Our automation team looks after several office floors and wants a small wheeled patrol robot with a domed body and a periscope camera. At night it drives to a given place, opens a hatch, raises the camera, looks round and sends pictures of what has changed. Desks and low screens hide most of a room from a camera at knee height, yet by day the robot must stand low and closed, out of people's way.

It carries our own laptop, which does the mapping and the wireless link, and our USB camera (26 × 22 × 22 mm, 1/4-20 thread). The floors are dry carpet and tile, with sills, ramps and open stairs. People may be about, so a latching emergency stop must cut every motor. Batteries are changed without lifting off the dome.

We build it for ourselves as a middle-priced machine. The maker is a small prototype workshop with two fitters and no money for hard moulds.

| Target or limit | Value |
|---|---|
| Volume | 5 a year |
| Size, closed | 550 mm across, 650 mm high at most |
| Top of raised camera head, aimed 8° down | 1,022 mm |
| Mass | 22 kg at most |
| Payload at the head | 0.2 kg |
| Time to raise the camera | 20 s at most |
| View | 150° to each side; set by hand from level to 10° down |
| Speed | 0.4 m/s at least |
| Floor | 12 mm sills, 1:12 ramps; stops before a stair edge |
| Obstacle sensing | the front 180° |
| Supply | 12 V, 50 W average, for 2 h |
| Push on a hand under the descending head | 140 N at most |
| Laptop | 266 × 206 × 28 mm, 1.5 kg, 19 V, 45 W |

## Design

## What floors and desks ask

I budget 19.5 kg. A 1:12 ramp then asks 19.5 × 9.81 × 0.083 × 0.09 m = 1.4 Nm of both drive wheels together. The sill is the harder case. With the centre of mass an estimated 50 mm behind the axle, the drive wheels carry 144 N. A 180 mm wheel meets a 12 mm sill 45 mm ahead of its axle, so climbing takes 144 × 0.045 = 6.5 Nm. It also takes a grip of 45/78 = 0.58; a 120 mm wheel would need 0.75.

The closed height fights the raised height, and that sets the mast.

## Choices at the limits

| Question | Option | Result |
|---|---|---|
| Raising the camera | One moving tube | Even in a 650 mm body it must rise 417 mm, and above a screw's foot it has about 430 mm: under 20 mm of guide. Fails |
| | Scissor | Arms of 140 mm that pass the hatch need at least three upright pairs, four in practice, each adding pivot play. Loses |
| | Two moving tubes | 284 + 213 = 497 mm of rise, with over 60 mm of guide each. Chosen |
| Driving the tubes | Cord hoist | Falls when the emergency stop cuts power, unless braked. Loses |
| | Two nested screws | Hold themselves and push both ways. Chosen |
| Wheels | Drive wheels between two castors | On a 12 mm sill a castor 140 mm ahead leaves the drive wheels hanging by 7 mm. Loses |
| | Drive wheels and a rear castor | Three contacts follow an uneven floor, and it turns on the spot. Chosen |

A fixed castor under the nose hangs 22 mm clear, so it misses sills but catches a hard stop after 9° of pitch (22 over 140 mm).

## Two screws, one motor

A Tr10×2 spindle lifts the 40 mm tube. It also turns a keyed hollow M14×1.5 screw, which lifts the 24 mm tube at the same time. One turn raises the head 3.5 mm.

- **Force:** the motor gives 40 mNm × 5 = 200 Nmm through the belt. Greased screws ask about 2.1 Nmm per newton, so about 95 N is there; I rate it at 80 N. The moving weight is about 13 N.
- **Holding:** even at a friction of 0.05 the fine screw resists with 0.14 Nmm for each newton on the head, more than the 0.09 the coarse one gives back.
- **Stops:** acetal pistons land on collars at the top, and on the foot cap and each other at the bottom. If the mast overruns, the lower stage lands first, while the upper is still 1.5 mm short, so the fine screw can't wedge.
- **Play:** two sprung plungers behind each tube keep it against the front of its guides.

## Getting a head through a dome

The hatch leans back 14°, which puts its seat over the mast, 55 mm behind the robot's centre. The seat ring is 150 mm across, and the head's corners reach up to 67 mm from the mast, so they pass with only 6 to 7 mm to spare. A hand can be caught there. Going down, the motor is therefore held to 24 mNm all the way. At a friction of 0.05, 120 Nmm over 1.17 Nmm/N gives 103 N, plus the moving weight. A stronger start of 50 mNm, to come free of a stop, would press with 50 × 5 / 1.17 + 13 = 227 N. Instead the mast creeps to the top with at most 17 mNm, which still lifts 17 × 5 / 2.1 = 40 N, so that it can't run hard onto its stop. Whether it comes free after an overrun is to be tested.

The lid weighs about 65 g, 92 mm from its hinge, and asks 0.06 Nm; the servo is rated at 0.3. The foam seal's share is to be tried. Fully open, the arm lands on a fixed bar, which spares the servo from a push.

The pan stepper rides in the head and walks a worm round a fixed 30-tooth wheel: 14 mNm × 30 × 0.3 = 0.126 Nm, rated at 0.12. A 0.5 kg head, 20 mm off balance on a ramp, asks under 0.01. A slip clutch gives way if someone forces the head.

## Wheels that leave the gearbox alone

Each wheel has a 12 mm axle in two 6001 bearings. I allow half the robot, 96 N, on each wheel, 26 mm outside the outer bearing, which then sees 96 × 39/13 = 288 N. An Oldham coupling passes only torque: 1.8 Nm rated and 4 Nm peak per wheel. With the wheel off, the drive lifts 48 mm and comes out through a keyhole in the side wall.

## Pieces at five a year

| Pieces | Material | Process and what it asks |
|---|---|---|
| Dome, band | ABS | Vacuum-formed on cheap formers, routed; the dome's rim has 3° of draft |
| Lid, hatch frame, stop button's post, hood, hubs, battery trays, duct | PA12 | Powder-printed, so seats, ribs and bosses come free |
| Floor, deck, walls, skirt, brackets | 5052-H32 | Laser-cut, bent or rolled |
| Housings, bells, neck, brace, spacers | 6061-T6 | Turned; bearing seats in one chucking where they pair |
| Mast foot, yoke, hinge arm | 6061-T6 | Milled from block |
| Mast tubes | 6061-T6 | Drawn stock, sawn and drilled; two are slotted |
| Pistons, collars, sheave | acetal | Turned; run dry on metal |
| Spindle, hollow screw | C45 | Threaded bar and tube |
| Screw nuts | phosphor bronze | Turned and tapped |
| Axles, worm; worm wheel | stainless 303; brass | Turned; hobbed |

Bought: motors, servo, bearings, belt drive, castors, tyres, scanner, reel, batteries, charger and converter.

## Cable, power and air

The head's 2.4 mm cable pays out from a spring reel with 0.6 m of travel, runs under a sheave at a 20 mm bend radius and rises inside the tubes. A crimped stop takes the reel's pull off the plugs.

Two 12 V, 7 Ah lead batteries stand low beside the rear castor. Lithium would save mass that the limit doesn't ask for. The stop button stands 600 mm high, the least that standards ask, on a post bonded onto the dome's right shoulder; straight on the dome it would be 48 mm too low there. It drops two relays in series, and only a separate reset button closes them. Fan and scanner hang on these relays too; fed ahead of them, their motors would run on after a stop. A 60 mm fan blows about 7 l/s past the laptop, which 45 W warm by under 6 K. After a stop the laptop runs on without that air, and how warm it gets is to be tested.

## Seeing floor and walls

The laser scanner looks out 295 mm above the floor, close behind a slot that ends 60° to each side. From there it sees about 200°. Drop sensors look down 122 mm ahead of the wheel axle. The wheels stand further out than the sensors, so an edge met at a shallow slant can reach a wheel first. Braking at 0.21 g from 0.47 m/s takes 54 mm. With the mast up I brake at 0.1 g, which would take 113 mm, so it must then drive slower.

## Assembly and service

The screws and both stages are wound together and timed in the open, before the two outer tubes hide them. Mast, side walls and battery trays go onto the floor plate, then rear frame, skirt, wheel drives, deck, band, laptop and head. The dome follows, and later lifts off after four screws and two plugs. The batteries go in last. To change one: two door screws, its two leads, one thumb screw, and pull the strap's tab.

## Check

| Target | Verdict |
|---|---|
| Closed size | Met: 492 across, 611 high at the stop button |
| Raised head | Met: 1,022 mm at 8° down |
| Mass | Met by estimate: 19.5 kg |
| Payload 0.2 kg | Lift met: 80 N against 13 N; the tilt's friction grip to be tested |
| Raising time | Met by calculation: 284/22 = 13 s, plus a short creep at the end |
| View | Met: 170° each way, level to 12° down |
| Your camera | Met for its 26 × 22 × 22 mm and 1/4-20 thread. The seat's pin also asks for a 3 mm hole, 8 mm beside the thread; if your camera has none, the pin must be cut off |
| Speed | Met: 0.47 m/s |
| Sill, ramp | 6.5 of 8 Nm and 1.4 of 3.6 Nm; sills only where the map has them, as elsewhere it stops at the rated torque; grip on dusty tile to be tested |
| Stair edge | Met straight ahead with the mast down; missed at a shallow slant; to be tested there and with the mast up |
| Front 180° | Met at scanner height: about 200°; open below and above it |
| 2 h at 50 W | 100 of 168 Wh nominal; to be tested, as lead gives less at this rate |
| Hand force | Steady push met by calculation: 24 × 5 / 1.17 + 13 = 116 N of 140 N, all the way down; to be tested. The first knock isn't shown: the running rotor's momentum has to be worked out, and the descent slowed if it brings more than 140 N |
| Laptop | Met: 270 × 210 mm bay, 45 W converter; its heat without air, after a stop, to be tested |
| Emergency stop | Met: it cuts wheels, mast, pan, hatch, fan and scanner |
| Battery change | Met: through a door behind each wheel |
| Middle price, 5 a year | No hard moulds; the price stays open until parts and hours are costed |

Three weak spots remain. There is no holding brake, so without power the robot may roll on a ramp. Objects wholly below or above the scanner's beam are found only by touch, when the wheels labour; a bumper or more distance sensors must be added for them before release. And the narrow gap at the hatch rim stays a pinch point, guarded only by limited force; a wider opening or a yielding rim has yet to be designed, and is due before release too.

Three needs are still missed. The model that follows has no answer to them yet, and all three must be met before its release:

1. A stair edge met at a slant asks for a drop sensor of longer range under the band, ahead of each wheel's outer edge by more than the braking distance; the floor plate ends short of there. The tyre reaches 90 mm ahead of its axle and would hide the floor from a sensor above it. An arm that clears it, and a way for the lead past the side wall, have to be worked out.
2. Standing on a ramp without power asks for a spring-applied brake of at least 1.4 / 2 = 0.7 Nm in each wheel drive. Only 8 mm is free between the two motors, so its place has to be worked out. It mustn't pitch the robot either: above 19.5 × 9.81 × 0.1 × 0.09 / 2 = 0.86 Nm it would brake harder than the 0.1 g that I allow with the mast up.
3. Freeing a caught hand after a stop asks for a way to wind the mast up by hand, as its screws hold once the stop cuts power. The spindle's end is reached only from under the robot, and turning it upward by its nut would loosen the nut. A drive for a key, and a way to it from outside, have to be worked out.

design.py (build123d, millimetres) builds the pieces and their assembly, and ends with product, the parts list, where each made piece names the folder of its shop programs. Part 1 of 4:

FILE: design.py
"""Indoor patrol robot: two drive wheels and a caster under a dome, a hatch, and a telescopic mast with a panning camera.

It faces -y, its left wheel is at +x, and it stands with the hatch open and the mast up.
"""

import math
from collections import namedtuple

from build123d import *


def sin(degrees):
    return math.sin(math.radians(degrees))


def cos(degrees):
    return math.cos(math.radians(degrees))


def tan(degrees):
    return math.tan(math.radians(degrees))


UP, DOWN, LEFT, RIGHT, REAR, FRONT = (0, 0, 1), (0, 0, -1), (1, 0, 0), (-1, 0, 0), (0, 1, 0), (0, -1, 0)
SIDES = (1, -1)
ON_BASE = (Align.CENTER, Align.CENTER, Align.MIN)
UNDER = (Align.CENTER, Align.CENTER, Align.MAX)

# ---- Fasteners
PITCH = {2: 0.4, 2.5: 0.45, 3: 0.5, 4: 0.7, 5: 0.8, 8: 1.25}
CLEAR = {2: 2.4, 2.5: 2.9, 3: 3.4, 4: 4.5, 5: 5.5}
CLINCH = {3: (4.2, 6.3, 1.5), 4: (5.4, 7.9, 2), 5: (6.4, 8.7, 2)}  # shank, body, height
STANDOFF_D, SINK = 4.2, 6.9  # hole of an M3 standoff, countersink of an M3 screw
PRESS = 0.01  # shafts are k5, bearing seats M7; dowels have twice as much
SLIP, LEAD_IN = 0.05, 0.4
TUBE_PLAY, COLLAR_PLAY = 0.25, 0.1  # of whatever fits drawn tube; the mast's collars are turned to suit their tubes

# ---- Shell. Azimuths count from the heading toward the left wheel.
HEIGHT, DOME_R, SHELL_T = 570, 245, 3
DOME_Z = HEIGHT - DOME_R
SEAM_Z = 315
DOME_DRAFT, SEAM_GAP = 3, 0.5  # the rim leaves its forming tool and is trimmed clear of the band
SEAM_R = DOME_R / cos(DOME_DRAFT) + (DOME_Z - SEAM_Z) * tan(DOME_DRAFT)
BAND_Z, BAND_LEAN, BAND_KNEE_Z, BAND_TUCK = 226, 6, 265, 17
BAND_BLEND, BAND_CORNER = 180, 10
SLOT_H, SLOT_AZIMUTH, SLOT_CORNER = 40, 60, 10
# The band's inner flange and the lugs that hold the dome
BAND_BORE_R, LUG_AZIMUTHS = 194, (75, 145, -145, -75)
LUG_SCREW_Z, LUG_SPAN, LUG_DEEP, LUG_Z, LUG_LEAD_IN = 303, 6, 10, (286, 336), 10
# The key that clocks the dome on the band, and the stop button on its post on the dome's right shoulder
KEY_AZIMUTH, NOSE_R, NOSE_DEEP, PEG_D, PEG_Z = 180, 10, 6, 6, 326
STOP_AZIMUTH, STOP_ELEVATION, STOP_HOLE, STOP_NUT_D = -90, 60, 22.3, 30  # IEC 60947 22 mm operator
STOP_TOP, STOP_POST_D, STOP_FOOT_R = 301, 44, 30  # the post's top, from the dome's centre, brings the button to 600 above the floor

# ---- Hatch. Its frame has z along the hatch's axis, from the dome's centre.
HATCH_LEAN, OPENING_R, LID_R, LID_T, LID_OPEN = 14, 81, 80, 3, 93
# Seat and seal, and the frame's flush pilot and nose in the dome
PILOT_R, PILOT_NOSE_W, PILOT_NOSE_R, PILOT_PLAY = OPENING_R + 2, 6, OPENING_R + 3.5, 0.1
LID_SEAT, LID_MOST = 229, 105  # the lid's flat underside, and its full swing
SEAT_R, SEAL_R, SEAL_T, SEAL_SQUEEZE = 75, (76, 80), 3, 0.9  # open-cell foam of 3 kPa, which the servo squeezes with 0.2 Nm
SEAT = LID_SEAT - SEAL_T + SEAL_SQUEEZE
# Hinge, link and servo
HINGE_ANGLE, HINGE_R, HINGE_PIN, HINGE_GAP = 22.8, 236.5, 3, 26
ARM_W, ARM_NECK, ARM_CRANK, ARM_ANGLE, ARM_FOOT, ARM_FOOT_T, SPOKE_W = 10, (19, 24), 20, 120, (25, 18), 3, 8
LID_SCREWS = [(s * 8, 62) for s in SIDES]
LINK_L, LINK_T, LINK_PIN = 50, 2, 4
LINK_ANGLE = ARM_ANGLE - LID_MOST / 2 + 90
SERVO_FLANGE_X, SERVO_SCREWS = -9, (10, -25)  # the screws lie along the case, from its shaft
CHEEK_X, HALL_D, TIE_EYE, STOP_BAR = (-10.5, -5.3), 5, -36, (4, 12)  # the bar's ends, along the arm's spoke
HINGE_PIN_L, PIN_CLIP, PIN_CLIP_X = 25, (2.3, 6, 0.6), 10.6  # DIN 6799: groove, outside, thickness

# ---- Base
DRUM_R, SKIRT_T, FLOOR_Z, FLOOR_T = 210, 1.5, 42, 6
ARCH_R, ARCH_Z = 97, 86
# Deck, side walls, the two battery doors and the blocks behind skirt and doors
DECK_T, FRAME_T, SKIRT_END, DOOR_AZIMUTH, DOOR_HALF, DOOR_SCREW = 3, 2.5, 114, 138, 23.8, -4
FLOOR_TOP, DECK_Z = FLOOR_Z + FLOOR_T, BAND_Z - DECK_T
BLOCK_SIZE, BLOCK_SCREW = (12, 14, 22), 15
BLOCK_R = DRUM_R - SKIRT_T - 0.1 - BLOCK_SIZE[1] / 2
END_BLOCKS, DOOR_BLOCKS, KICK_BLOCKS = ([s * a for s in SIDES] for a in (SKIRT_END - 2, DOOR_AZIMUTH + DOOR_SCREW, 28))  # the last pair only backs the skirt's front
UPPER_BLOCKS, LOWER_BLOCKS = [60, -60, *END_BLOCKS, *DOOR_BLOCKS], [*END_BLOCKS, *DOOR_BLOCKS, *KICK_BLOCKS]
WALL_X, WALL_L, WALL_FLANGE, WALL_NUT_X, WALL_NUTS = 144, 230, 20, 130.5, (-95, 0, 95)
GROMMETS, GROMMET_HOLE = [(75, 95), (-72, 109), (75, -133)], 26
# A fan under the deck draws air through the base, and blows it up a duct into the dome; it passes the laptop and leaves by the slot
FAN_AT, FAN_W, FAN_T, FAN_BORE, DUCT_TOP, DUCT_WALL, DUCT_FLANGE = (-92, 62), 60, 15, 56, 365, 1.5, 3
FAN_BOLTS = [(a * 25, b * 25) for a in SIDES for b in SIDES]  # 60 mm fan
# Drop sensors look down through the floor, ahead of each wheel and on each side of the caster
DROP_SENSORS = [Pos(s * x, y) * Rot(0, 0, turn) for x, y, turn in ((121, -152, 0), (76, 176, 90)) for s in SIDES]
DROP_CASE, DROP_FLANGE, DROP_NOSE, DROP_SCREWS = (14, 9, 8), (26, 9, 2), (10, 6, 5), (10, -10)

# ---- Wheels. Places along the axle count from the robot's middle.
AXLE_Y, TYRE_D, TYRE_W, TYRE_X = -30, 180, 48, 150
AXLE_Z = TYRE_D / 2
RIM_D, BEAD_D, RIM_LIP, VALVE_X = 104, 96, 3, 184
HUB_X, HUB_L, DISH_X, HUB_WASHER = 157, 19, 172, (25, 5.3, 1.5)
# Hub bush, axle, bearings and motor
BUSH_FLATS, BUSH_HEX_L, BUSH_NOSE, BUSH_GLUE, HUB_BOSS_R = 24, 16, 20, 0.1, 19
AXLE_D, STUB_D, STUB_FLAT, AXLE_X = 12, 8, 3, 117
KEY_W, KEY_L, KEY_SEAT, KEY_WAY, KEY_X = 4, 16, 2.5, 1.8, 166.5  # DIN 6885 A 4 x 4 x 16
WHEEL_BEARING, WHEEL_SPACER_L, RETAINER_T = (12, 28, 8), 5, 1.5  # 6001
HOUSING_X, HOUSING_PILOT, HOUSING_BOSS, FLANGE_D, FLANGE_PCD = 131, 40, 38, 64, 54
FLANGE_ANGLES, BELL_SCREW_ANGLES, KEYHOLE_RISE = (25, 155, 205, 335), (0, 180), 48
MOTOR_X, MOTOR_PCD, MOTOR_PILOT, BELL_END = 101, 28, 22, 3
COUPLING_X, COUPLING_L, COUPLING_SCREWS = 105.5, 22, (110, 123)

# ---- Caster, anti-tip wheel and rear frame
CASTER_Y, CASTER_D, CASTER_TRAIL, CASTER_H, CASTER_BAY = 149, 75, 25, 100, 65
CASTER_BOLTS = [(a * 23, b * 23) for a in SIDES for b in SIDES]
CASTER_POSTS = [(s * 46, 88) for s in SIDES]
# The anti-tip castor hangs through the floor from above: it clears a sill of 20 and the foot of a 1:12 ramp, and lands after 9 degrees of pitch
ANTI_TIP_Y, ANTI_TIP_D, ANTI_TIP_CLEAR, ANTI_TIP_T, ANTI_TIP_WINDOW = -170, 25, 22, 2, (22, 32)
ANTI_TIP_BOLTS = [(a * 15, b * 15) for a in SIDES for b in SIDES]
POST_D = 10
PANEL_Y, PANEL_W, SHELF_W, SHELF_Y = 199, 127, 108, 100
PANEL_NUTS = [(s * 25, 185) for s in SIDES]
RESET_AT, GRILLE_AT, ROCKER_AT, JACK_AT = (-30, 180), (30, 183), (30, 138), (-30, 138)  # x and z
RESET_D, RESET_L = 12, 18

# ---- Batteries, supplies, laptop and scanner
BATTERY, BATTERY_AT, TERMINALS = (65, 151, 94), (97, 82), [(s * 21, 63) for s in SIDES]  # minus, plus
BED_W, BED_H, BED_WALL, BED_PLAY, BED_SCREWS = 52, 10, 3, 0.5, (50, -50)
RAIL_H, RAIL_END = 8, 35
STRAP_T, STRAP_W, STRAP_FOOT, STRAP_HOLE = 1.5, 20, 19, 13
BATTERY_STRAP_T, BATTERY_STRAP_W, FUSE_HOLDER = 2, 24, (14, 20, 20)
PULL_AT, PULL_W, PULL_H, PULL_HOLE = 25, 30, 36, 20
SUPPLY, SUPPLY_AT, SUPPLY_SCREWS = (70, 44, 20), (80, 148), (24, -24)  # the laptop's converter at +x, the charger at -x
PAD_T, PAD_SQUEEZE = 5, 1.6
TRAY_Z, TRAY_T, TRAY_LIP, BAY, BAY_Y = 330, 2, 14, (270, 210), -78
TRAY_POSTS = [(s * 115, y) for s in SIDES for y in (-115, 5)]
LAPTOP, LAPTOP_STRAPS = (266, 206, 28), (-55, 55)
LAPTOP_Z = TRAY_Z + TRAY_T + PAD_T - PAD_SQUEEZE
SCANNER_Y, SCANNER_BEAM, SCANNER_BOLTS, RISER_SPAN = -160, 57, [(s * 15, s * 15) for s in SIDES], 54
SCANNER_Z = SEAM_Z - SLOT_H / 2 - SCANNER_BEAM

# ---- Mast. Angles about it count from +x.
MAST_Y, LOWER_TOP, NECK_Z = 55, 715, 945
LOWER_D, UPPER_D, CAP_H = 40, 24, 6
# Fixed tube, foot and brace
FIXED_D, FIXED_WALL, FIXED_TOP, COLLAR_H = 50, 2, 443, 8
FOOT_X, FOOT_W, FOOT_H, FOOT_ROOM, SPIGOT_TOP, FOOT_CAP_T = (-57, 41), 54, 20, 15, 42, 3
FOOT_BOLTS = [(a * 35, b * 20) for a in SIDES for b in SIDES]
TUBE_SCREW_ANGLES, TUBE_SCREW_Z, CAP_SCREW_ANGLES, CAP_SCREW_R = (45, 135, 225, 315), 31, (90, 180, 270), 17
BRACE_D, BRACE_T, BRACE_PLAY, BRACE_BOLTS = 78, 10, 0.2, [(s * 33, 0) for s in SIDES]
# Telescopic screw and its belt
LOWER_STROKE, LOWER_LEAD, UPPER_LEAD = 284, 2, 1.5
UPPER_STROKE = LOWER_STROKE * UPPER_LEAD / LOWER_LEAD
# Overtravel from each end of a stroke to its stop. The lower stage always lands first, with the upper one still a lead short of its own stop
LOWER_OVER, UPPER_OVER = 2, 3
SCREW_BEARING, CARRIER_BEARING = (8, 22, 7), (12, 21, 5)  # 608, 6801
SPINDLE_D, SPINDLE_Z, SPINDLE_TOP, HOLLOW_D, HOLLOW_WALL, SCREW_LAND = 10, 37, 423, 14, 1.9, 2  # the spindle and its nut are Tr10x2, DIN 103
PITCH |= {SPINDLE_D: LOWER_LEAD, HOLLOW_D: UPPER_LEAD}
SCREW_KEY_W, SCREW_KEY_L, SCREW_KEY_R, SCREW_KEY_PLAY = 3, 8, 2.8, 0.1  # DIN 6885 A 3 x 3 x 8; its foot lies so far from the axis
KEYWAY_LAND, KEYWAY_RELIEF = 0.7, 60  # above the key's land the keyway's walls lean out, so that the thread's ends can't shave the nut
CLIP_GROOVE, CLIP_T, CLIP_BACK, CLIP_LUG = (11.5, 1.1), 1, 1.8, 3.3  # DIN 471 12 x 1
BELT_PITCH, PULLEY_TEETH, BELT_SPAN, BELT_Z, BELT_W = 2, (60, 12), 41.2, 53, 6  # GT2, 160 long
PULLEY_R = [teeth * BELT_PITCH / math.tau - 0.25 for teeth in PULLEY_TEETH]
ROOM_R, LIFT_PILOT, LIFT_BOLTS, BELT_TAKE_UP = (22.5, 13), 13, (9.5, -9.5), 2
COVER_T, COVER_BOLTS = 3, (ROOM_R[0] + 7, -BELT_SPAN - ROOM_R[1] - 7)
# Pistons, nuts and guides
LOWER_WALL, UPPER_WALL = 1.5, 1
PISTON_H, CARRIER_H, LOWER_NUT_L, UPPER_PISTON_H = 20, 45, 24, 40
LOWER_Z = FLOOR_TOP + SPIGOT_TOP + FOOT_CAP_T + LOWER_OVER + LOWER_STROKE  # underside of the lower piston
UPPER_Z = LOWER_Z + CARRIER_H + UPPER_OVER + UPPER_STROKE  # underside of the upper piston
UPPER_NUT_L, NUT_FLANGE, NUT_SCREW_Z = 18, 3, 10
LOWER_SOCKET, UPPER_SOCKET = 3, 2  # screws reach into sockets in both nuts, which end clear of the thread
STUD_D, STUD_SEAT_R, STUD_L, PIN_ANGLES = 10, 19, 5.2, (90, 270)
MAGNET, MAGNET_R, MAGNET_ANGLE, MAGNET_Z = (4, 6), 18.5, 135, 10.5
CARRIER_PIN_Z, COLLAR_PIN_Z, STAGE_SINK = 28, 20, 4.8
WIPER_T, WIPER_W, WIPER_SQUEEZE = 3, 2.5, 0.2
# Two sprung plungers behind each tube, midway along its guide, keep it against the front of piston and collar, so that the mast can't rock in their play
Plungers = namedtuple("Plungers", "m length angles z")  # z from the collar's underside
LOWER_PLUNGERS, UPPER_PLUNGERS, PLUNGER_BALL = Plungers(4, 9, (60, 120), 9), Plungers(3, 7, (75, 105), 5), 0.2  # the ball stands out so far when it's pressed
# The cable's way from the reel runs at +x, the guide rod at -x
WAY_R, WAY_D, ROD_D, ROD_SOCKET = 15.3, 3.2, 3, 8
WAY_WINDOW, WAY_WINDOW_W, CABLE_D = (20, 35), 4, 2.4
LINER_D, LINER_BORE, LINER_COLLAR = 16.6, HOLLOW_D + 1, 12
SLEEVE_D, SLEEVE_L = 3.8, 4  # the cable stop
SHEAVE_R, SHEAVE_LIP, SHEAVE_W, SHEAVE_GROOVE, SHEAVE_Z, SHEAVE_PIN = 20, 0.6, 5, 3, 42, (4, 24)  # the cable bends at eight diameters
SHEAVE_X, SHEAVE_ROOM, GUIDE_SCREWS = WAY_R + SHEAVE_R, SHEAVE_W + 2, [(s * 8, 9) for s in SIDES]  # y and z from the sheave's axis
REEL_AT, REEL_D, REEL_W, REEL_BOLTS, REEL_PLATE_T = (-26, 98), 64, 19, (20, -20), 2  # y and z on the foot
PLATE_BOLTS = [(s * 10, 10) for s in SIDES]

# ---- Neck and head
NECK_D, NECK_H, PAN_D = 44, 13, 42
HEAD_Z, HEAD, HEAD_Y, HEAD_CORNER, HEAD_EDGE = 997, (60, 116, 36), -3, 7, 5
TILT, WINDOW_D = 8, 16
# Pan bearings, stops and home sensor
NECK_SOCKET, PAN_BEARING, PAN_SPACER_L = 9, (10, 19, 5), 13  # 6800
PAN_Z, PAN_RECESS, YOKE_Z, PAN_RANGE = NECK_Z + NECK_H + 0.5, 4, 987, 170
PAN_BEARING_Z = YOKE_Z - 2 * PAN_BEARING[2] - PAN_SPACER_L
PAN_TOP, CABLE_BORE = 998, 5
STOP_PIN, STOP_R, SENSOR_D, SENSOR_R = (2.5, 8), 16.5, 4, 15.5  # the pins meet at 171 degrees; the sensor sees the end of the neck's pin
NECK_SCREW_ANGLES, DOG_POINT, YOKE_SCREW_ANGLES, YOKE_SCREW_R = (150, 210), (2.5, 2), (30, 150, 270), 15
# Slip clutch: a nut on a disc spring presses the worm wheel on the top bearing with 130 N, so that a forced head turns at 0.25 Nm
CLUTCH_Z, CLUTCH_THREAD, CLUTCH_SPRING, CLUTCH_SQUEEZE = 992, (8, 0.75), (16, 8.2, 0.4, 0.9), 0.25  # the spring's outside, bore, thickness and free height
# Worm gear. The yoke is bored for the pan housing's register and the stepper's pilot, which hold its centres within 0.07; it would bind at 0.1
MODULE, WHEEL_TEETH, WHEEL_FACE, WORM_D, BACKLASH, PRESSURE_ANGLE = 0.8, 30, 5, 10, 0.1, 20
HELIX = math.degrees(math.asin(MODULE / WORM_D))
WHEEL_R = WHEEL_TEETH * MODULE / cos(HELIX) / 2
WORM_LEAD, WORM_X, WORM_Z = math.pi * MODULE / cos(HELIX), WHEEL_R + WORM_D / 2, 1002
WORM_THREAD, WORM_SCREW = 10, 17
REGISTER_D, REGISTER_H, STEPPER_Y, STEPPER_PILOT, STEPPER_FLANGE = 23, 2, 17, 15, 21
YOKE_T, YOKE_W, YOKE_FRONT, YOKE_WALL, YOKE_BORE = 1.5, 55, -22, 3, 16.5  # its thickness is that over the bearings
EAR_END, EAR_R = 7, 6  # the left ear's end, and the ears' height over the tilt axis
STEPPER_BOLTS = [(a * 8, b * 8) for a in SIDES for b in SIDES]  # NEMA 8
STEPPER_SCREWS = [(x, z) for x, z in STEPPER_BOLTS if x < 0 or z > 0]  # the fourth lies behind an ear
# Inside the hood: the camera, and the plug at the end of the mast cable
HEAD_WALL, WINDOW_T, TILT_MOST, TILT_WASHER = 2, 1, 12, (7, 3.2, 0.5)
# The hood's ribs that stop the tilt: side, place on the ear, and tilt at which each lands
RIB_W = 6
TILT_STOPS = [*[(s, YOKE_FRONT + RIB_W / 2, TILT_MOST) for s in SIDES], (-1, STEPPER_Y - RIB_W / 2, 0)]
HEAD_SCREWS = [(s * 24.5, y) for s in SIDES for y in (HEAD_Y - 52, HEAD_Y + 52)]
JUNCTION, JUNCTION_AT = (10, 6, 8), (-12, -15)
CAMERA, CAMERA_Y, CAMERA_PIN_X = (26, 22, 22), HEAD_Y - 39, 8

# ---- Boards, with each plug's family, poles and place
BOARD, BOARD_T, BOARD_CORNER = (100, 70), 1.6, 3
BOARD_HOLES = [(a * 45, b * 30) for a in SIDES for b in SIDES]
FLOOR_STANDOFF, SHEET_STANDOFF = 14, 10
POWER_AT = (0, 139, CASTER_H + SHEET_STANDOFF)
DRIVE_AT = (0, -125, FLOOR_Z + FLOOR_STANDOFF)
CONTROL_AT = (0, 138, DECK_Z + SHEET_STANDOFF)
PLUG_SIZE = {"VH": (3.96, 3.9, 8.5, 16.5), "XH": (2.5, 4.9, 5.8, 9.8)}  # JST: pitch, length beyond the pins, width, mated height
USB_AT = (50.5, -8, 6)  # the controller module's socket
POWER_PLUGS = {"J1": ("VH", 2, 32, -27), "J2": ("VH", 2, -32, -27), "J3": ("XH", 2, 19, 28), "J4": ("XH", 4, -6, 28), "J5": ("VH", 4, 12, -27),
               "J6": ("VH", 4, -12, -27), "J7": ("XH", 2, 7, 28), "J8": ("VH", 2, -32, 27), "J9": ("XH", 2, -19, 28), "J10": ("VH", 2, 32, 27)}
DRIVE_PLUGS = {"J1": ("VH", 4, 0, 27), "J2": ("VH", 2, 19, 27), "J3": ("VH", 2, -19, 27), "J4": ("XH", 4, 32.5, 28), "J5": ("XH", 4, -32.5, 28),
               "J6": ("XH", 3, 32, -28), "J7": ("XH", 3, -32, -28), "J8": ("XH", 3, 18, -28), "J9": ("XH", 3, -18, -28)}
CONTROL_PLUGS = {"J1": ("VH", 4, -30, -27), "J2": ("XH", 6, -8, -28), "J3": ("XH", 3, 10, -28), "J4": ("XH", 7, 28, -28), "J5": ("XH", 5, -28, 28),
                 "J6": ("XH", 2, -10, 28), "J7": ("XH", 4, 12, 29), "J8": ("XH", 4, 28, 29)}


# ======== Places and features that many pieces share

def polar(r, angle, z=0):
    """A point at an angle from +x."""
    return Vector(r * cos(angle), r * sin(angle), z)


def around(r, azimuth, z=0):
    """A point at an azimuth from the heading."""
    return polar(r, azimuth - 90, z)


def facing(point, way):
    """A place whose z points that way."""
    return Plane(origin=Vector(point), z_dir=Vector(way)).location


def crank(r, angle):
    """A point of the hatch linkage in y and z, at an angle below the forward tangent of the dome."""
    return Vector(-r * cos(angle), -r * sin(angle))


HATCH = Pos(0, 0, DOME_Z) * Rot(-HATCH_LEAN, 0, 0)
HINGE = Rot(-HINGE_ANGLE, 0, 0) * Pos(0, 0, HINGE_R)  # in the hatch's frame
SERVO_AT = crank(LINK_L, LINK_ANGLE)

Drilled = namedtuple("Drilled", "at along d depth tap thread sink ream blind", defaults=(0, 0, 0, False, False))


def through(at, along, d, depth, **more):
    return Drilled(Vector(at), Vector(along), d, depth, **more)


def tapped(at, along, m, depth, blind=False):
    """A tapped hole; a blind one is drilled three pitches deeper than its thread."""
    return Drilled(Vector(at), Vector(along), m - PITCH[m], depth + 3 * PITCH[m] * blind, m, depth, blind=blind)


def drill(holes):
    """Cuts the holes into the part being built."""
    for hole in holes:
        with Locations(facing(hole.at, -hole.along)):
            with Locations((0, 0, 0.5)):
                Cylinder(hole.d / 2, hole.depth + 0.5, align=UNDER, mode=Mode.SUBTRACT)
                if hole.tap:
                    Cylinder(hole.tap / 2, hole.thread + 0.5, align=UNDER, mode=Mode.SUBTRACT)
            if hole.sink:
                Cone(0, hole.sink / 2, hole.sink / 2, align=UNDER, mode=Mode.SUBTRACT)


def outline(points, plane=Plane.XY, corners=()):
    """A closed sketch through the points; corners: (index, radius) of those that are rounded."""
    with BuildSketch(plane) as sketch:
        with BuildLine():
            Polyline(*points, close=True)
        make_face()
        for index, radius in corners:
            fillet(sketch.vertices().sort_by_distance((*points[index], 0))[0], radius)
    return sketch.sketch


def bent(points, t, plane):
    """The section of a strip along a centre line, bent at an inner radius of one thickness."""
    points = [Vector(p) for p in points]
    lefts = [Vector(UP).cross(b - a).normalized() for a, b in zip(points, points[1:])]
    shifts = [(a + b) * t / 2 / (1 + a.dot(b)) for a, b in zip(lefts[:1] + lefts, lefts + lefts[-1:])]
    sides = [tuple(p + shift)[:2] for p, shift in zip(points, shifts)] + [tuple(p - shift)[:2] for p, shift in zip(points, shifts)][::-1]
    turns = [math.copysign(t / 2, a.cross(b).Z) for a, b in zip(lefts, lefts[1:])]
    return outline(sides, plane, [corner for k, turn in enumerate(turns, 1) for corner in ((k, 1.5 * t - turn), (-1 - k, 1.5 * t + turn))])


Turned = namedtuple("Turned", "outside inside edge", defaults=((), 0.5))  # steps of (diameter, z at which it ends), from z = 0


def contour(steps, edge, way):
    """(radius, z) along the steps, with the edges that stand out chamfered. way: 1 outside, -1 in a bore."""
    points, z0 = [], 0
    for k, (d, z1) in enumerate(steps):
        rises = [(d - steps[j][0]) * way / 2 if 0 <= j < len(steps) else math.inf for j in (k - 1, k + 1)]
        c0, c1 = (min(edge if math.isinf(rise) else 0.3, rise / 2) if rise > 0 else 0 for rise in rises)
        points += [(d / 2 - way * c0, z0)] * bool(c0) + [(d / 2, z0 + c0), (d / 2, z1 - c1)] + [(d / 2 - way * c1, z1)] * bool(c1)
        z0 = z1
    return points


def section(shape):
    """The half section of a turned piece."""
    inside = contour(shape.inside, shape.edge, -1) if shape.inside else [(0, 0), (0, shape.outside[-1][1])]
    return outline(contour(shape.outside, shape.edge, 1) + inside[::-1], Plane.XZ)


def sleeve(outside, bore, length, edge=0.3):
    return Turned([(outside, length)], [(bore, length)], edge)


def turned(shape, holes=()):
    with BuildPart() as part:
        revolve(section(shape), Axis.Z)
        drill(holes)
    return part.part


def disc(outside, bore, t, holes=()):
    with BuildPart() as part:
        with BuildSketch():
            Circle(outside / 2)
            if bore:
                Circle(bore / 2, mode=Mode.SUBTRACT)
        extrude(amount=t)
        drill(holes)
    return part.part


def radial(r, angle, z):
    """Mouth and direction of a hole that points at the axis."""
    return polar(r, angle, z), polar(-1, angle)


# ======== Shell

def dome_body(inset, low=SEAM_Z + SEAM_GAP):
    """The dome as a solid, so far inside its skin: a sphere that runs out into a drafted rim."""
    r = DOME_R - inset
    knee = (r * cos(DOME_DRAFT), DOME_Z + r * sin(DOME_DRAFT))
    with BuildPart() as body:
        with BuildSketch(Plane.XZ):
            with BuildLine():
                Polyline((0, DOME_Z + r), (0, low), (knee[0] + (knee[1] - low) * tan(DOME_DRAFT), low), knee)
                RadiusArc(knee, (0, DOME_Z + r), -r)
            make_face()
        revolve(axis=Axis.Z)
    return body.part


def on_shoulder(r):
    """The stop button's place, so far from the dome's centre."""
    out = around(cos(STOP_ELEVATION), STOP_AZIMUTH, sin(STOP_ELEVATION))
    return facing(Vector(0, 0, DOME_Z) + out * r, out)


DOME_HOLES = [through(on_shoulder(DOME_R).position, Plane(on_shoulder(0)).z_dir * -1, STOP_POST_D, SHELL_T + 3),
              through(around(SEAM_R, KEY_AZIMUTH, PEG_Z), around(-1, KEY_AZIMUTH), PEG_D, SHELL_T + 1)]


def pilot_plan(play=0):
    """The dome's opening, with the notch that clocks the hatch frame."""
    with BuildSketch() as sketch:
        Circle(PILOT_R - play)
        SlotCenterPoint((0, LID_R), (0, PILOT_NOSE_R), PILOT_NOSE_W - 2 * play)
    return sketch.sketch


def make_dome():
    with BuildPart() as dome:
        add(dome_body(0))
        add(dome_body(SHELL_T), mode=Mode.SUBTRACT)
        extrude(HATCH * pilot_plan(), HEIGHT, mode=Mode.SUBTRACT)
        drill(DOME_HOLES)
    return dome.part


def make_stop_post():
    """Piloted in the dome and bonded onto it; z counts from the dome's centre. The button's contact goes up its bore from inside"""
    wall, low = STOP_POST_D / 2 - PILOT_PLAY, DOME_R - SHELL_T - 1
    points = [(0, DOME_R - 5), (STOP_FOOT_R, DOME_R - 5), (STOP_FOOT_R, DOME_R + 1), (wall, DOME_R + 9), (wall, STOP_TOP - 1), (wall - 1, STOP_TOP), (0, STOP_TOP)]
    with BuildPart() as post:
        revolve(outline(points, Plane.XZ), Axis.Z)
        Sphere(DOME_R + SLIP, mode=Mode.SUBTRACT, rotation=(0, 90, 0))
        with Locations((0, 0, low)):
            Cylinder(wall, 6, align=ON_BASE)
        drill([through((0, 0, low), UP, STOP_POST_D - 2 * SHELL_T, STOP_TOP - SHELL_T - low), through((0, 0, STOP_TOP), DOWN, STOP_HOLE, SHELL_T + 1)])
    return post.part


def band_radius(z, inset=0):
    """Of the band's upper cone."""
    return SEAM_R - (SEAM_Z - z) * tan(BAND_LEAN) - inset / cos(BAND_LEAN)


def band_body(inset, high=SEAM_Z):
    """The band as a solid bowl, so far inside its skin."""
    knee_z = BAND_KNEE_Z + inset * sin((BAND_LEAN + BAND_TUCK) / 2)
    knee, low = (band_radius(knee_z, inset), knee_z), BAND_Z + inset
    points = [(0, high), (band_radius(high, inset), high), knee, (knee[0] - (knee_z - low) * tan(BAND_TUCK), low), (0, low)]
    with BuildPart() as body:
        revolve(outline(points, Plane.XZ, [(2, BAND_BLEND - inset), (3, BAND_CORNER - inset)]), Axis.Z)
    return body.part


def lug_seat(azimuth, inset=0):
    """Where a dome screw meets the band, and the way out of it."""
    out = around(cos(BAND_LEAN), azimuth, -sin(BAND_LEAN))
    return around(band_radius(LUG_SCREW_Z), azimuth, LUG_SCREW_Z) - out * inset, out


BAND_HOLES = [through(lug_seat(a)[0], -lug_seat(a)[1], CLEAR[4], SHELL_T + 1) for a in LUG_AZIMUTHS]
BAND_BOLTS = [around(BLOCK_R, a) for a in UPPER_BLOCKS]
SLOT_END = SLOT_AZIMUTH - math.degrees(SLOT_CORNER / SEAM_R)  # where the slot's round corners begin


def on_nose(r, azimuth):
    """A place on the axis of the dome key's nose, facing outward."""
    return facing(around(r, azimuth, SEAM_Z - NOSE_DEEP + NOSE_R), around(1, azimuth))


def make_band():
    slot_z = SEAM_Z - SLOT_H
    with BuildPart() as band:
        add(band_body(0))
        add(band_body(SHELL_T), mode=Mode.SUBTRACT)
        Cylinder(BAND_BORE_R, HEIGHT, align=ON_BASE, mode=Mode.SUBTRACT)
        with BuildSketch(Plane(origin=(0, 0, slot_z), x_dir=around(1, -SLOT_END), z_dir=around(1, -SLOT_END - 90))):
            with Locations((DOME_R - 15, 0)):
                Rectangle(30, SLOT_H + 5, align=Align.MIN)
        revolve(axis=Axis.Z, revolution_arc=2 * SLOT_END, mode=Mode.SUBTRACT)
        for side in SIDES:
            with BuildSketch(Plane(origin=around(DOME_R - 15, side * SLOT_END, slot_z + SLOT_H), x_dir=UP, z_dir=around(1, side * SLOT_END))):
                SlotOverall(2 * SLOT_H, 2 * SLOT_CORNER)
            extrude(amount=30, mode=Mode.SUBTRACT)
        with Locations(*BAND_BOLTS):
            Cylinder(CLEAR[4] / 2, SEAM_Z, align=ON_BASE, mode=Mode.SUBTRACT)
        with Locations(on_nose(SEAM_R, KEY_AZIMUTH)):
            Cylinder(NOSE_R, 2 * LUG_DEEP, mode=Mode.SUBTRACT)
        drill(BAND_HOLES)
    return band.part


def lug_body(low, lead_in):
    """A block that fits inside dome and band, and tapers below to find the band's rim."""
    high, seam, back = LUG_Z[1], SEAM_R - SHELL_T - SLIP, SEAM_R - SHELL_T - LUG_DEEP
    points = [(back, low), (back + 1.5, low), (band_radius(low + lead_in, SHELL_T + SLIP), low + lead_in), (seam - SLIP, SEAM_Z),
              (seam - (high - SEAM_Z) * tan(DOME_DRAFT), high), (back + 5, high), (back, SEAM_Z)]
    with BuildPart() as body:
        revolve(outline(points, Plane.XZ.rotated((0, 0, -90 - LUG_SPAN / 2))), Axis.Z, LUG_SPAN)
    return body.part


def make_dome_lug():
    """Screwed to the band first, which holds it in place while the dome is bonded to it"""
    mouth, out = lug_seat(0, SHELL_T)
    with BuildPart() as lug:
        add(lug_body(LUG_Z[0], LUG_LEAD_IN))
        drill([through(mouth, -out, 5, LUG_DEEP + 2)])
    return lug.part


def make_dome_key():
    """Pegged and bonded into the dome, its nose drops into the band's notch, so that the dome seats one way only"""
    root = SEAM_R - SHELL_T - 2
    with BuildPart() as key:
        with Locations(on_nose(root, 0)):
            Cylinder(NOSE_R - 2 * PILOT_PLAY, LUG_DEEP, align=ON_BASE)
        add(band_body(0), mode=Mode.INTERSECT)
        add(lug_body(LUG_Z[0] + LUG_LEAD_IN, LUG_LEAD_IN))
        with Locations(facing(around(root, 0, PEG_Z), FRONT)):
            Cylinder(PEG_D / 2 - PILOT_PLAY, DOME_R - root, align=ON_BASE)
    return key.part


# ======== Hatch

def on_sphere(radius, r):
    return r, math.sqrt(radius**2 - r**2)


def make_lid():
    edge, inner = on_sphere(DOME_R, LID_R), on_sphere(DOME_R - LID_T, LID_R - 8)
    with BuildPart() as lid:
        with BuildSketch(Plane.XZ):
            with BuildLine():
                RadiusArc((0, DOME_R), edge, DOME_R)
                Polyline(edge, (LID_R - 0.4, edge[1] - 0.8), (LID_R - 2.8, LID_SEAT), (LID_R - 6.5, LID_SEAT), inner)  # bevelled to swing past the rim
                RadiusArc(inner, (0, DOME_R - LID_T), LID_T - DOME_R)
                Line((0, DOME_R - LID_T), (0, DOME_R))
            make_face()
        revolve(axis=Axis.Z)
        with BuildSketch(Plane.XY.offset(LID_SEAT)):  # pad for the hinge arm
            with Locations((0, LID_SCREWS[0][1] + 2)):
                RectangleRounded(ARM_FOOT[0], ARM_FOOT[1] + 2, 2)
        extrude(amount=10)
        Sphere(DOME_R + 0.01, mode=Mode.INTERSECT, rotation=(0, 90, 0))
        drill([through((x, y, LID_SEAT), UP, 4, 5.5) for x, y in LID_SCREWS])
    return lid.part


HINGE_PLANE = Plane(HINGE * Plane.YZ.location)
ARM = Pos(HINGE.position) * Plane.YZ.location  # the shut arm's place in the hatch's frame: z along the pin, x along the lid
ARM_SPOKE, ARM_SEAT = ARM_ANGLE - HINGE_ANGLE, LID_SEAT - HINGE.position.Z
ARM_EYE, ARM_SCREW_X = crank(ARM_CRANK, ARM_SPOKE), LID_SCREWS[0][1] - HINGE.position.Y
ARM_BORE = through((0, 0, ARM_W / 2), DOWN, HINGE_PIN, ARM_W, ream=True)
ARM_HOLES = [ARM_BORE, tapped(ARM_EYE + Vector(0, 0, ARM_W / 2), DOWN, 3, 5, blind=True),
             *[through((ARM_SCREW_X, ARM_SEAT, z), FRONT, CLEAR[3], ARM_FOOT_T) for z, _ in LID_SCREWS]]
ARM_POCKET = through(ARM_EYE - Vector(0, 0, ARM_W / 2), UP, 4.1, 2)  # for the magnet


def arm_foot():
    with BuildSketch() as sketch:
        with Locations((ARM_SCREW_X + 2, ARM_SEAT - ARM_FOOT_T / 2)):
            Rectangle(ARM_FOOT[1], ARM_FOOT_T)
    return sketch.sketch


def arm_plan():
    inner, outer = ARM_NECK
    with BuildSketch() as sketch:
        Circle(outer)
        Circle(inner, mode=Mode.SUBTRACT)
        add(outline([(0, 0), *[tuple(crank(60, a))[:2] for a in (-60, 20, ARM_SPOKE)]]), mode=Mode.INTERSECT)
        SlotCenterPoint(ARM_EYE / 2, ARM_EYE, SPOKE_W)
        add(arm_foot())
        with Locations((0, ARM_SEAT)):
            Rectangle(4 * outer, outer, align=(Align.CENTER, Align.MIN), mode=Mode.SUBTRACT)
        fillet([sketch.vertices().sort_by_distance(near)[0] for near in ((-outer, ARM_SEAT - ARM_FOOT_T, 0), crank(inner, ARM_SPOKE - 12))], 3.5)
    return sketch.sketch


def make_hinge_arm():
    """A gooseneck that bears a push on the open lid; it turns on a pin that is slid in by hand"""
    with BuildPart() as arm:
        extrude(arm_plan(), ARM_W / 2, both=True)
        extrude(arm_foot(), ARM_FOOT[0] / 2, both=True)
        drill([*ARM_HOLES, ARM_POCKET])
    return arm.part


FRAME_BORE = [through((HINGE * Pos(-CHEEK_X[0], 0, 0)).position, RIGHT, HINGE_PIN + 0.2, -2 * CHEEK_X[0])]
HALL_ANGLES = (ARM_ANGLE, ARM_ANGLE - LID_MOST + 6)  # shut, open


def make_hatch_frame():
    """Seat of the lid, hinge cheeks, open stop and servo mount, piloted in the opening and bonded under it"""
    skin = DOME_R - SHELL_T - SLIP
    sy, sz = SERVO_AT.X, SERVO_AT.Y
    near, far = (crank(along, ARM_ANGLE - LID_MOST) + crank(SPOKE_W / 2, ARM_ANGLE - LID_MOST - 90) for along in STOP_BAR)
    with BuildPart() as pilot:
        extrude(pilot_plan(PILOT_PLAY), DOME_R)
        Cylinder(OPENING_R, DOME_R, align=ON_BASE, mode=Mode.SUBTRACT)
        Sphere(DOME_R, mode=Mode.INTERSECT, rotation=(0, 90, 0))
        Sphere(skin - 0.5, mode=Mode.SUBTRACT, rotation=(0, 90, 0))
    with BuildPart() as frame:
        revolve(outline([(SEAT_R, SEAT - 4), (SEAT_R, SEAT), (OPENING_R, SEAT), (OPENING_R, DOME_R), (94, DOME_R), (94, SEAT - 7), (OPENING_R, SEAT - 4)], Plane.XZ),
                Axis.Z)
        with BuildSketch(HINGE_PLANE):  # pad behind the hinge
            add(outline([(-4, 10), (-4, 2.5), (20, 1.5), (40, -1.5), (sy + 12, -4.5), (sy + 12, 10)]))
        extrude(amount=HINGE_GAP / 2 + 10, both=True)
        with Locations(HINGE * Pos(0, -9, 0)):
            Box(HINGE_GAP, 30, 40, mode=Mode.SUBTRACT)
        with BuildSketch(HINGE_PLANE):  # the open arm lands on this bar, which joins the cheeks
            add(outline([(near.X, near.Y), (near.X, 10), (far.X, 10), (far.X, far.Y)]))
        extrude(amount=HINGE_GAP / 2 + 1, both=True)
        with BuildSketch(HINGE_PLANE.offset(-CHEEK_X[1])):  # the link passes under this cheek
            Circle(4.5)
            add(outline([(0, -4.5), (32, 0), (32, 10), (far.X, 10), (far.X, far.Y), (-2, -4)]))
        extrude(amount=CHEEK_X[1] - CHEEK_X[0])
        with BuildSketch(HINGE_PLANE.offset(CHEEK_X[0])):  # this one carries the Hall switches
            with Locations(*[crank(ARM_CRANK, a) for a in HALL_ANGLES]):
                Circle(HALL_D - 0.5)
            add(outline([(far.X, 10), (far.X, far.Y), *[tuple(crank(ARM_CRANK, a))[:2] for a in (HALL_ANGLES[1] - 8, HALL_ANGLES[0])], (32, 0), (32, 10)]))
        extrude(amount=CHEEK_X[1] - CHEEK_X[0])
        with BuildSketch(HINGE_PLANE.offset(SERVO_FLANGE_X)):
            with Locations((sy, sz + TIE_EYE - 7)):
                RectangleRounded(24, 37 - TIE_EYE, 3, align=(Align.CENTER, Align.MIN))
            with Locations((sy, sz + TIE_EYE)):  # the hatch's leads are tied in this eye
                SlotOverall(16, 6, mode=Mode.SUBTRACT)
            with Locations((sy, sz + sum(SERVO_SCREWS) / 2)):
                Rectangle(13.6, 29.6, mode=Mode.SUBTRACT)
        extrude(amount=-6)
        Sphere(skin, mode=Mode.INTERSECT, rotation=(0, 90, 0))
        add(pilot.part)
        drill([through(HINGE_PLANE.from_local_coords((sy, sz + z, SERVO_FLANGE_X)), RIGHT, 1.75, 6) for z in SERVO_SCREWS])
        drill([through(HINGE_PLANE.offset(CHEEK_X[1]).from_local_coords(crank(ARM_CRANK, a)), RIGHT, HALL_D + 0.2, HINGE_GAP / 2) for a in HALL_ANGLES])
        drill(FRAME_BORE)
    return frame.part


def make_hatch_seal():
    """A soft seat against dust and rattle, open where the arm swings through"""
    with BuildPart() as seal:
        with BuildSketch():
            Circle(SEAL_R[1])
            Circle(SEAL_R[0], mode=Mode.SUBTRACT)
            Rectangle(HINGE_GAP + 1, DOME_R, align=(Align.CENTER, Align.MIN), mode=Mode.SUBTRACT)
        extrude(amount=SEAL_T)
    return seal.part


LINK_HOLES = [through((x, 0, LINK_T), DOWN, LINK_PIN + SLIP, LINK_T, ream=True) for x in (0, LINK_L)]


def make_hatch_link():
    with BuildPart() as link:
        with BuildSketch():
            SlotCenterPoint((LINK_L / 2, 0), (LINK_L, 0), 9)
        extrude(amount=LINK_T)
        drill(LINK_HOLES)
    return link.part


# ======== Base

def arch(side, x):
    """The wheel arch as seen from the drum's axis, on the plane at x: the skirt is cut square to its skin."""
    rim = [(AXLE_Y - ARCH_R * cos(a), ARCH_Z + ARCH_R * sin(a)) for a in range(0, 181, 15)]
    points = [Vector(side * x, x * y / math.sqrt(DRUM_R**2 - y**2), z) for y, z in rim]
    feet = [Vector(p.X, p.Y, 0) for p in (points[-1], points[0])]
    curve = Edge.make_spline(points, [Vector(UP) * ARCH_R / 4, Vector(DOWN) * ARCH_R / 4], parameters=list(range(len(points))), scale=False)
    return Wire([curve, Edge.make_line(points[-1], feet[0]), Edge.make_line(*feet), Edge.make_line(feet[1], points[0])])


SCREW_ZS = (DECK_Z - BLOCK_SCREW, FLOOR_TOP + BLOCK_SCREW)
SKIRT_SCREWS = [(a, SCREW_ZS[0]) for a in UPPER_BLOCKS if a not in DOOR_BLOCKS] + [(a, SCREW_ZS[1]) for a in END_BLOCKS]


def drum_panel(half, screws, top=BAND_Z):
    """A part of the drum's wall, so many degrees to each side of the heading."""
    with BuildPart() as panel:
        with BuildSketch(Plane.XZ.rotated((0, 0, -90 - half))):
            with Locations((DRUM_R - SKIRT_T, FLOOR_TOP)):
                Rectangle(SKIRT_T, top - FLOOR_TOP, align=Align.MIN)
        revolve(axis=Axis.Z, revolution_arc=2 * half)
        drill([through(around(DRUM_R, a, z), around(-1, a), CLEAR[4], SKIRT_T + 1) for a, z in screws])
    return panel.part


def make_skirt():
    with BuildPart() as skirt:
        add(drum_panel(SKIRT_END, SKIRT_SCREWS))
        for side in SIDES:
            add(Solid.make_loft([arch(side, WALL_X), arch(side, DRUM_R + 5)], ruled=True), mode=Mode.SUBTRACT)
    return skirt.part


def make_battery_door():
    """Behind each wheel: the way to battery, fuses, power board, lift motor and reel. The right one hangs upside down"""
    return drum_panel(DOOR_HALF, [(DOOR_SCREW, z) for z in SCREW_ZS], DECK_Z)


BLOCK_HOLES = [tapped((0, 0, 0), UP, 4, 9, blind=True), tapped((0, -BLOCK_SIZE[1] / 2, BLOCK_SCREW), REAR, 4, BLOCK_SIZE[1])]


def make_skirt_block():
    with BuildPart() as block:
        Box(*BLOCK_SIZE, align=ON_BASE)
        drill(BLOCK_HOLES)
    return block.part


def board_bolts(at):
    return [(at[0] + x, at[1] + y) for x, y in BOARD_HOLES]


def strap_holes(span):
    return [s * (span / 2 + STRAP_HOLE) for s in SIDES]


BATTERY_SPAN, LAPTOP_SPAN = BATTERY[1] + BED_PLAY, BAY[0]
WALL_BOLTS = [(s * WALL_NUT_X, AXLE_Y + y) for s in SIDES for y in WALL_NUTS]
BED_BOLTS = [(s * BATTERY_AT[0], BATTERY_AT[1] + y) for s in SIDES for y in BED_SCREWS]
MAST_BOLTS = [(x, MAST_Y + y) for x, y in FOOT_BOLTS]
FLOOR_HOLES = [
    *[tapped((x, MAST_Y, FLOOR_T), DOWN, 3, FLOOR_T) for x in COVER_BOLTS],
    *[tapped((place * Pos(x, 0, FLOOR_T)).position, DOWN, 3, FLOOR_T) for place in DROP_SENSORS for x in DROP_SCREWS],
    *[through((x, y, FLOOR_T), DOWN, STANDOFF_D, FLOOR_T) for x, y in board_bolts(DRIVE_AT)],
    *[tapped((x, y, FLOOR_T), DOWN, 4, FLOOR_T) for x, y in BED_BOLTS + [(x, ANTI_TIP_Y + y) for x, y in ANTI_TIP_BOLTS]],
    *[through((x, y, FLOOR_T), DOWN, CLEAR[4], FLOOR_T) for x, y in WALL_BOLTS],
    *[through(around(BLOCK_R, a, FLOOR_T), DOWN, CLEAR[4], FLOOR_T) for a in LOWER_BLOCKS],
    *[through((x, y, FLOOR_T), DOWN, CLEAR[5], FLOOR_T) for x, y in MAST_BOLTS + CASTER_POSTS],
]


def make_floor_plate():
    with BuildPart() as plate:
        with BuildSketch():
            Circle(DRUM_R)
            with Locations(*[(s * (WALL_X + 50), AXLE_Y) for s in SIDES]):
                RectangleRounded(100, 2 * ARCH_R, 4, mode=Mode.SUBTRACT)
            SlotCenterPoint((0, DRUM_R), (0, CASTER_Y), 2 * CASTER_BAY, mode=Mode.SUBTRACT)
            with Locations((0, MAST_Y)):  # the belt is set and changed through this window
                add(belt_loop(*ROOM_R), mode=Mode.SUBTRACT)
            with Locations((0, ANTI_TIP_Y)):
                RectangleRounded(*ANTI_TIP_WINDOW, 3, mode=Mode.SUBTRACT)
            with Locations(*DROP_SENSORS):
                RectangleRounded(DROP_NOSE[0] + 1, DROP_NOSE[1] + 1, 1, mode=Mode.SUBTRACT)
        extrude(amount=FLOOR_T)
        drill(FLOOR_HOLES)
    return plate.part


RISER_BOLTS = [(x, SCANNER_Y) for x in strap_holes(RISER_SPAN)]
DECK_NUTS = RISER_BOLTS + [(x, MAST_Y + y) for x, y in BRACE_BOLTS]
SUPPLY_BOLTS = [(s * SUPPLY_AT[0] + x, SUPPLY_AT[1]) for s in SIDES for x in SUPPLY_SCREWS]
DECK_HOLES = [
    *[through((x, y, DECK_T), DOWN, CLINCH[4][0], DECK_T) for x, y in DECK_NUTS],
    *[through((x, y, DECK_T), DOWN, STANDOFF_D, DECK_T) for x, y in board_bolts(CONTROL_AT)],
]


def fan_holes():
    with BuildSketch() as sketch:
        Circle(FAN_BORE / 2)
        with Locations(*FAN_BOLTS):
            Circle(CLEAR[4] / 2)
    return sketch.sketch


def make_air_duct():
    """Stands on the deck, on the fan's screws, and ends level with the laptop's lid"""
    with BuildPart() as duct:
        with BuildSketch():
            RectangleRounded(FAN_W + 2, FAN_W + 2, 5)
        extrude(amount=DUCT_FLANGE)
        Cylinder(FAN_BORE / 2 + DUCT_WALL, DUCT_TOP - BAND_Z, align=ON_BASE)
        extrude(fan_holes(), DUCT_TOP - BAND_Z, mode=Mode.SUBTRACT)
    return duct.part


def make_deck():
    """Lid of the drum; it has no vents, so that the fan's air can't turn back"""
    with BuildPart() as deck:
        with BuildSketch():
            Circle(DRUM_R - SKIRT_T - 0.4)
            with Locations((0, MAST_Y)):
                Circle(FIXED_D / 2 + 1, mode=Mode.SUBTRACT)
            with Locations(*GROMMETS):
                Circle(GROMMET_HOLE / 2, mode=Mode.SUBTRACT)
            with Locations(FAN_AT):
                add(fan_holes(), mode=Mode.SUBTRACT)
            with Locations(*WALL_BOLTS, *PANEL_NUTS, *BAND_BOLTS):
                Circle(CLEAR[4] / 2, mode=Mode.SUBTRACT)
            with Locations(*TRAY_POSTS):
                Circle(CLEAR[5] / 2, mode=Mode.SUBTRACT)
            with Locations(*SUPPLY_BOLTS):
                Circle(CLEAR[3] / 2, mode=Mode.SUBTRACT)
        extrude(amount=DECK_T)
        drill(DECK_HOLES)
    return deck.part


FLANGE_BOLTS = [polar(FLANGE_PCD / 2, a) for a in FLANGE_ANGLES]
WALL_ENDS = (FLOOR_TOP - AXLE_Z, DECK_Z - AXLE_Z)


def make_side_wall():
    """A channel; its origin is where the axle leaves its outer face. With the wheel off, the drive lifts and comes out through the keyhole"""
    t, (low, high) = FRAME_T, WALL_ENDS
    with BuildPart() as wall:
        extrude(bent([(-WALL_FLANGE, low + t / 2), (-t / 2, low + t / 2), (-t / 2, high - t / 2), (-WALL_FLANGE, high - t / 2)], t, Plane.XZ), WALL_L / 2, both=True)
        with BuildSketch(Plane.YZ):
            SlotCenterPoint((0, KEYHOLE_RISE / 2), (0, 0), HOUSING_BOSS + 0.3)
            with Locations((0, KEYHOLE_RISE)):
                Circle(FLANGE_D / 2 + 0.5)
        extrude(amount=-t, mode=Mode.SUBTRACT)
        drill([through((0, p.X, p.Y), RIGHT, CLEAR[4], t) for p in FLANGE_BOLTS])
        drill([through((WALL_NUT_X - WALL_X, y, z), way, CLINCH[4][0], t) for y in WALL_NUTS for z, way in ((low, UP), (high, DOWN))])
    return wall.part

def make_rear_frame():
    """Caster shelf, switch panel and deck flange in one channel"""
    t, front = FRAME_T, CASTER_POSTS[0][1] - 7
    with BuildPart() as frame:
        extrude(bent([(front, CASTER_H + t / 2), (PANEL_Y - t / 2, CASTER_H + t / 2), (PANEL_Y - t / 2, DECK_Z - t / 2), (PANEL_Y - 21, DECK_Z - t / 2)], t, Plane.YZ),
                PANEL_W / 2, both=True)
        with BuildSketch(Plane.XY.offset(CASTER_H)):
            with Locations((0, SHELF_Y - 20)):  # room for the mast
                RectangleRounded(2 * CASTER_POSTS[0][0] - 16, 40, 5)
            with Locations(*[(s * (SHELF_W / 2 + 20), 120) for s in SIDES]):  # room for the batteries
                RectangleRounded(40, 110, 5)
            with Locations(*CASTER_POSTS):
                Circle(CLEAR[5] / 2)
            with Locations(*[(x, CASTER_Y + y) for x, y in CASTER_BOLTS]):
                Circle(CLINCH[5][0] / 2)
            with Locations(*board_bolts(POWER_AT)):
                Circle(STANDOFF_D / 2)
        extrude(amount=t, mode=Mode.SUBTRACT)
        with BuildSketch(Plane.XZ.offset(-PANEL_Y)):
            with Locations(RESET_AT):
                Circle(RESET_D / 2 + 0.1)
            with Locations(ROCKER_AT):
                Rectangle(19.2, 12.9)
            with Locations(JACK_AT):
                Circle(8.2 / 2)
            with Locations(GRILLE_AT):  # air comes in here and by the caster's bay
                for z in range(-15, 16, 6):
                    with Locations((0, z)):
                        SlotOverall(2 * math.sqrt(18**2 - z**2), 3.5)
        extrude(amount=t, mode=Mode.SUBTRACT)
        drill([through((x, y, DECK_Z), DOWN, CLINCH[4][0], t) for x, y in PANEL_NUTS])
    return frame.part


def post_shape(length):
    return Turned([(POST_D, length)])


def post_holes(length):
    return [tapped((0, 0, 0), UP, 5, 12, blind=True), tapped((0, 0, length), DOWN, 5, 12, blind=True)]


CASTER_POST_L, TRAY_POST_L = CASTER_H - FLOOR_TOP, TRAY_Z - BAND_Z


def make_caster_post():
    return turned(post_shape(CASTER_POST_L), post_holes(CASTER_POST_L))


def make_tray_post():
    return turned(post_shape(TRAY_POST_L), post_holes(TRAY_POST_L))


def hat(span, height, width, holes=(), t=STRAP_T):
    """A strap along x over something so long and high, with a foot at each end."""
    leg = (span + t) / 2
    half = [(span / 2 + STRAP_FOOT, t / 2), (leg, t / 2), (leg, height + t / 2)]
    with BuildPart() as strap:
        extrude(bent([(-x, z) for x, z in half] + half[::-1], t, Plane.XZ), width / 2, both=True)
        drill([*[through((x, 0, t), DOWN, CLEAR[4], t) for x in strap_holes(span)], *holes])
    return strap.part


BATTERY_TOP, BATTERY_END = BATTERY[2] + PAD_T - PAD_SQUEEZE, BATTERY_SPAN / 2 + STRAP_FOOT
THUMB_Y = strap_holes(BATTERY_SPAN)[0]


def make_battery_strap():
    """Its front foot slides under the tray's keeper and a thumb screw holds the other; a finger in its tab draws the battery out."""
    t = BATTERY_STRAP_T
    tab, top = BATTERY_STRAP_W / 2 + 2 * t, BATTERY_TOP + t / 2
    with BuildPart() as strap:
        add(hat(BATTERY_SPAN, BATTERY_TOP, BATTERY_STRAP_W, t=t))
        fillet(strap.edges().filter_by(Axis.Z).filter_by(lambda edge: abs(edge.center().X) > BATTERY_END - 0.1), 6)
        extrude(bent([(0, top), (tab, top), (tab, top + PULL_H)], t, Plane.YZ.offset(PULL_AT)), PULL_W / 2, both=True)
        fillet(strap.edges().filter_by(Axis.Y).group_by(Axis.Z)[-1], PULL_HOLE / 2)
        drill([through((PULL_AT, tab + t / 2, top + PULL_H - PULL_W / 2), FRONT, PULL_HOLE, t)])
    return strap.part


def make_battery_tray():
    """A bed that lifts the battery clear of caster and wall screws, with two rails, an end stop, and a keeper for the strap"""
    stop, rail, slot = -BATTERY[1] / 2, BATTERY[0] / 2 + BED_PLAY, BATTERY_STRAP_W + 2 * BED_PLAY
    mouth, roof = -THUMB_Y + STRAP_HOLE / 2, BED_H + BATTERY_STRAP_T + 0.2
    with BuildPart() as tray:
        with BuildSketch():
            RectangleRounded(BED_W, BATTERY[1] + 2 * BED_WALL, 6)
            with Locations((0, -BATTERY_END - BED_WALL)):
                Rectangle(slot + 2 * BED_WALL, BATTERY_END, align=(Align.CENTER, Align.MIN))
            SlotCenterPoint((0, THUMB_Y / 2), (0, THUMB_Y), BATTERY_STRAP_W - 4)
            RectangleRounded(BED_W - 16, BED_SCREWS[0] - BED_SCREWS[1] - 20, 6, mode=Mode.SUBTRACT)
        extrude(amount=BED_H)
        for side in SIDES:
            with BuildSketch(Plane.XY.offset(BED_H - BED_WALL)):  # ledge, over the side wall's flange
                add(outline([(side * x, y) for x, y in ((slot / 2 + 8, stop - BED_WALL), (rail + BED_WALL, stop - BED_WALL), (rail + BED_WALL, RAIL_END),
                                                        (slot / 2 + 8, RAIL_END))[::side]]))
            extrude(amount=BED_WALL)
            with BuildSketch(Plane.XY.offset(BED_H)):  # rail and end stop
                add(outline([(side * x, y) for x, y in ((slot / 2 + 1, stop), (slot / 2 + 1, stop - BED_WALL), (rail + BED_WALL, stop - BED_WALL),
                                                        (rail + BED_WALL, RAIL_END), (rail + BED_WALL / 2, RAIL_END), (rail, RAIL_END - 10), (rail, stop))[::side]]))
            extrude(amount=RAIL_H)
        with BuildSketch(Plane.XY.offset(BED_H)):
            with Locations((0, -BATTERY_END - BED_WALL)):
                Rectangle(slot + 2 * BED_WALL, mouth + BATTERY_END + BED_WALL, align=(Align.CENTER, Align.MIN))
        extrude(amount=roof + 4 - BED_H)
        with BuildSketch(Plane.YZ):
            add(outline([(-BATTERY_END - BED_PLAY, BED_H), (mouth, BED_H), (mouth, roof + 2), (mouth - 4, roof), (-BATTERY_END - BED_PLAY, roof)]))
        extrude(amount=slot / 2, both=True, mode=Mode.SUBTRACT)
        drill([through((0, y, BED_H), DOWN, d, depth) for y in BED_SCREWS for d, depth in ((9, BED_H - BED_WALL), (CLEAR[4], BED_H))])
        drill([through((0, THUMB_Y, BED_H), DOWN, 5, BED_H)])
    return tray.part


def make_laptop_strap():
    return hat(LAPTOP_SPAN, LAPTOP[2] + PAD_T - PAD_SQUEEZE, STRAP_W)


def make_scanner_riser():
    height = SCANNER_Z - BAND_Z
    return hat(RISER_SPAN, height - STRAP_T, 44, [through((x, y, height), DOWN, CLEAR[3], STRAP_T) for x, y in SCANNER_BOLTS])


def pad(length, width):
    with BuildPart() as part:
        with BuildSketch():
            RectangleRounded(length, width, 3)
        extrude(amount=PAD_T)
    return part.part


def make_battery_pad():
    return pad(BATTERY_STRAP_W - 2, BATTERY[1] - 11)


def make_laptop_pad():
    return pad(200, 25)


TRAY_BOLTS = [(x, y) for y in LAPTOP_STRAPS for x in strap_holes(LAPTOP_SPAN)]


def make_laptop_tray():
    """Lips at front and rear, ears for the straps"""
    t, lip = TRAY_T, (BAY[1] + TRAY_T) / 2
    with BuildPart() as tray:
        extrude(bent([(-lip, TRAY_LIP), (-lip, t / 2), (lip, t / 2), (lip, TRAY_LIP)], t, Plane.YZ), BAY[0] / 2 - 5, both=True)
        with BuildSketch():
            with Locations(*[(0, y) for y in LAPTOP_STRAPS]):
                RectangleRounded(LAPTOP_SPAN + 2 * STRAP_FOOT + 2, STRAP_W + 4, 4)
        extrude(amount=t)
        with BuildSketch():
            with GridLocations(36, 0, 5, 1):
                SlotOverall(70, 16, rotation=90)
            with Locations(*[(x, y - BAY_Y) for x, y in TRAY_POSTS]):
                Circle(CLEAR[5] / 2)
            with Locations(*TRAY_BOLTS):
                Circle(CLINCH[4][0] / 2)
        extrude(amount=t, mode=Mode.SUBTRACT)
    return tray.part


def bare_board(plugs):
    with BuildPart() as board:
        with BuildSketch():
            RectangleRounded(*BOARD, BOARD_CORNER)
            with Locations(*BOARD_HOLES):
                Circle(3.2 / 2, mode=Mode.SUBTRACT)
            with Locations(*[(x + (k - (poles - 1) / 2) * PLUG_SIZE[family][0], y) for family, poles, x, y in plugs.values() if family == "VH" for k in range(poles)]):
                Circle(1.7 / 2, mode=Mode.SUBTRACT)
        extrude(amount=BOARD_T)
    return board.part


def make_power_board():
    return bare_board(POWER_PLUGS)


def make_drive_board():
    return bare_board(DRIVE_PLUGS)


def make_mast_board():
    return bare_board(CONTROL_PLUGS)
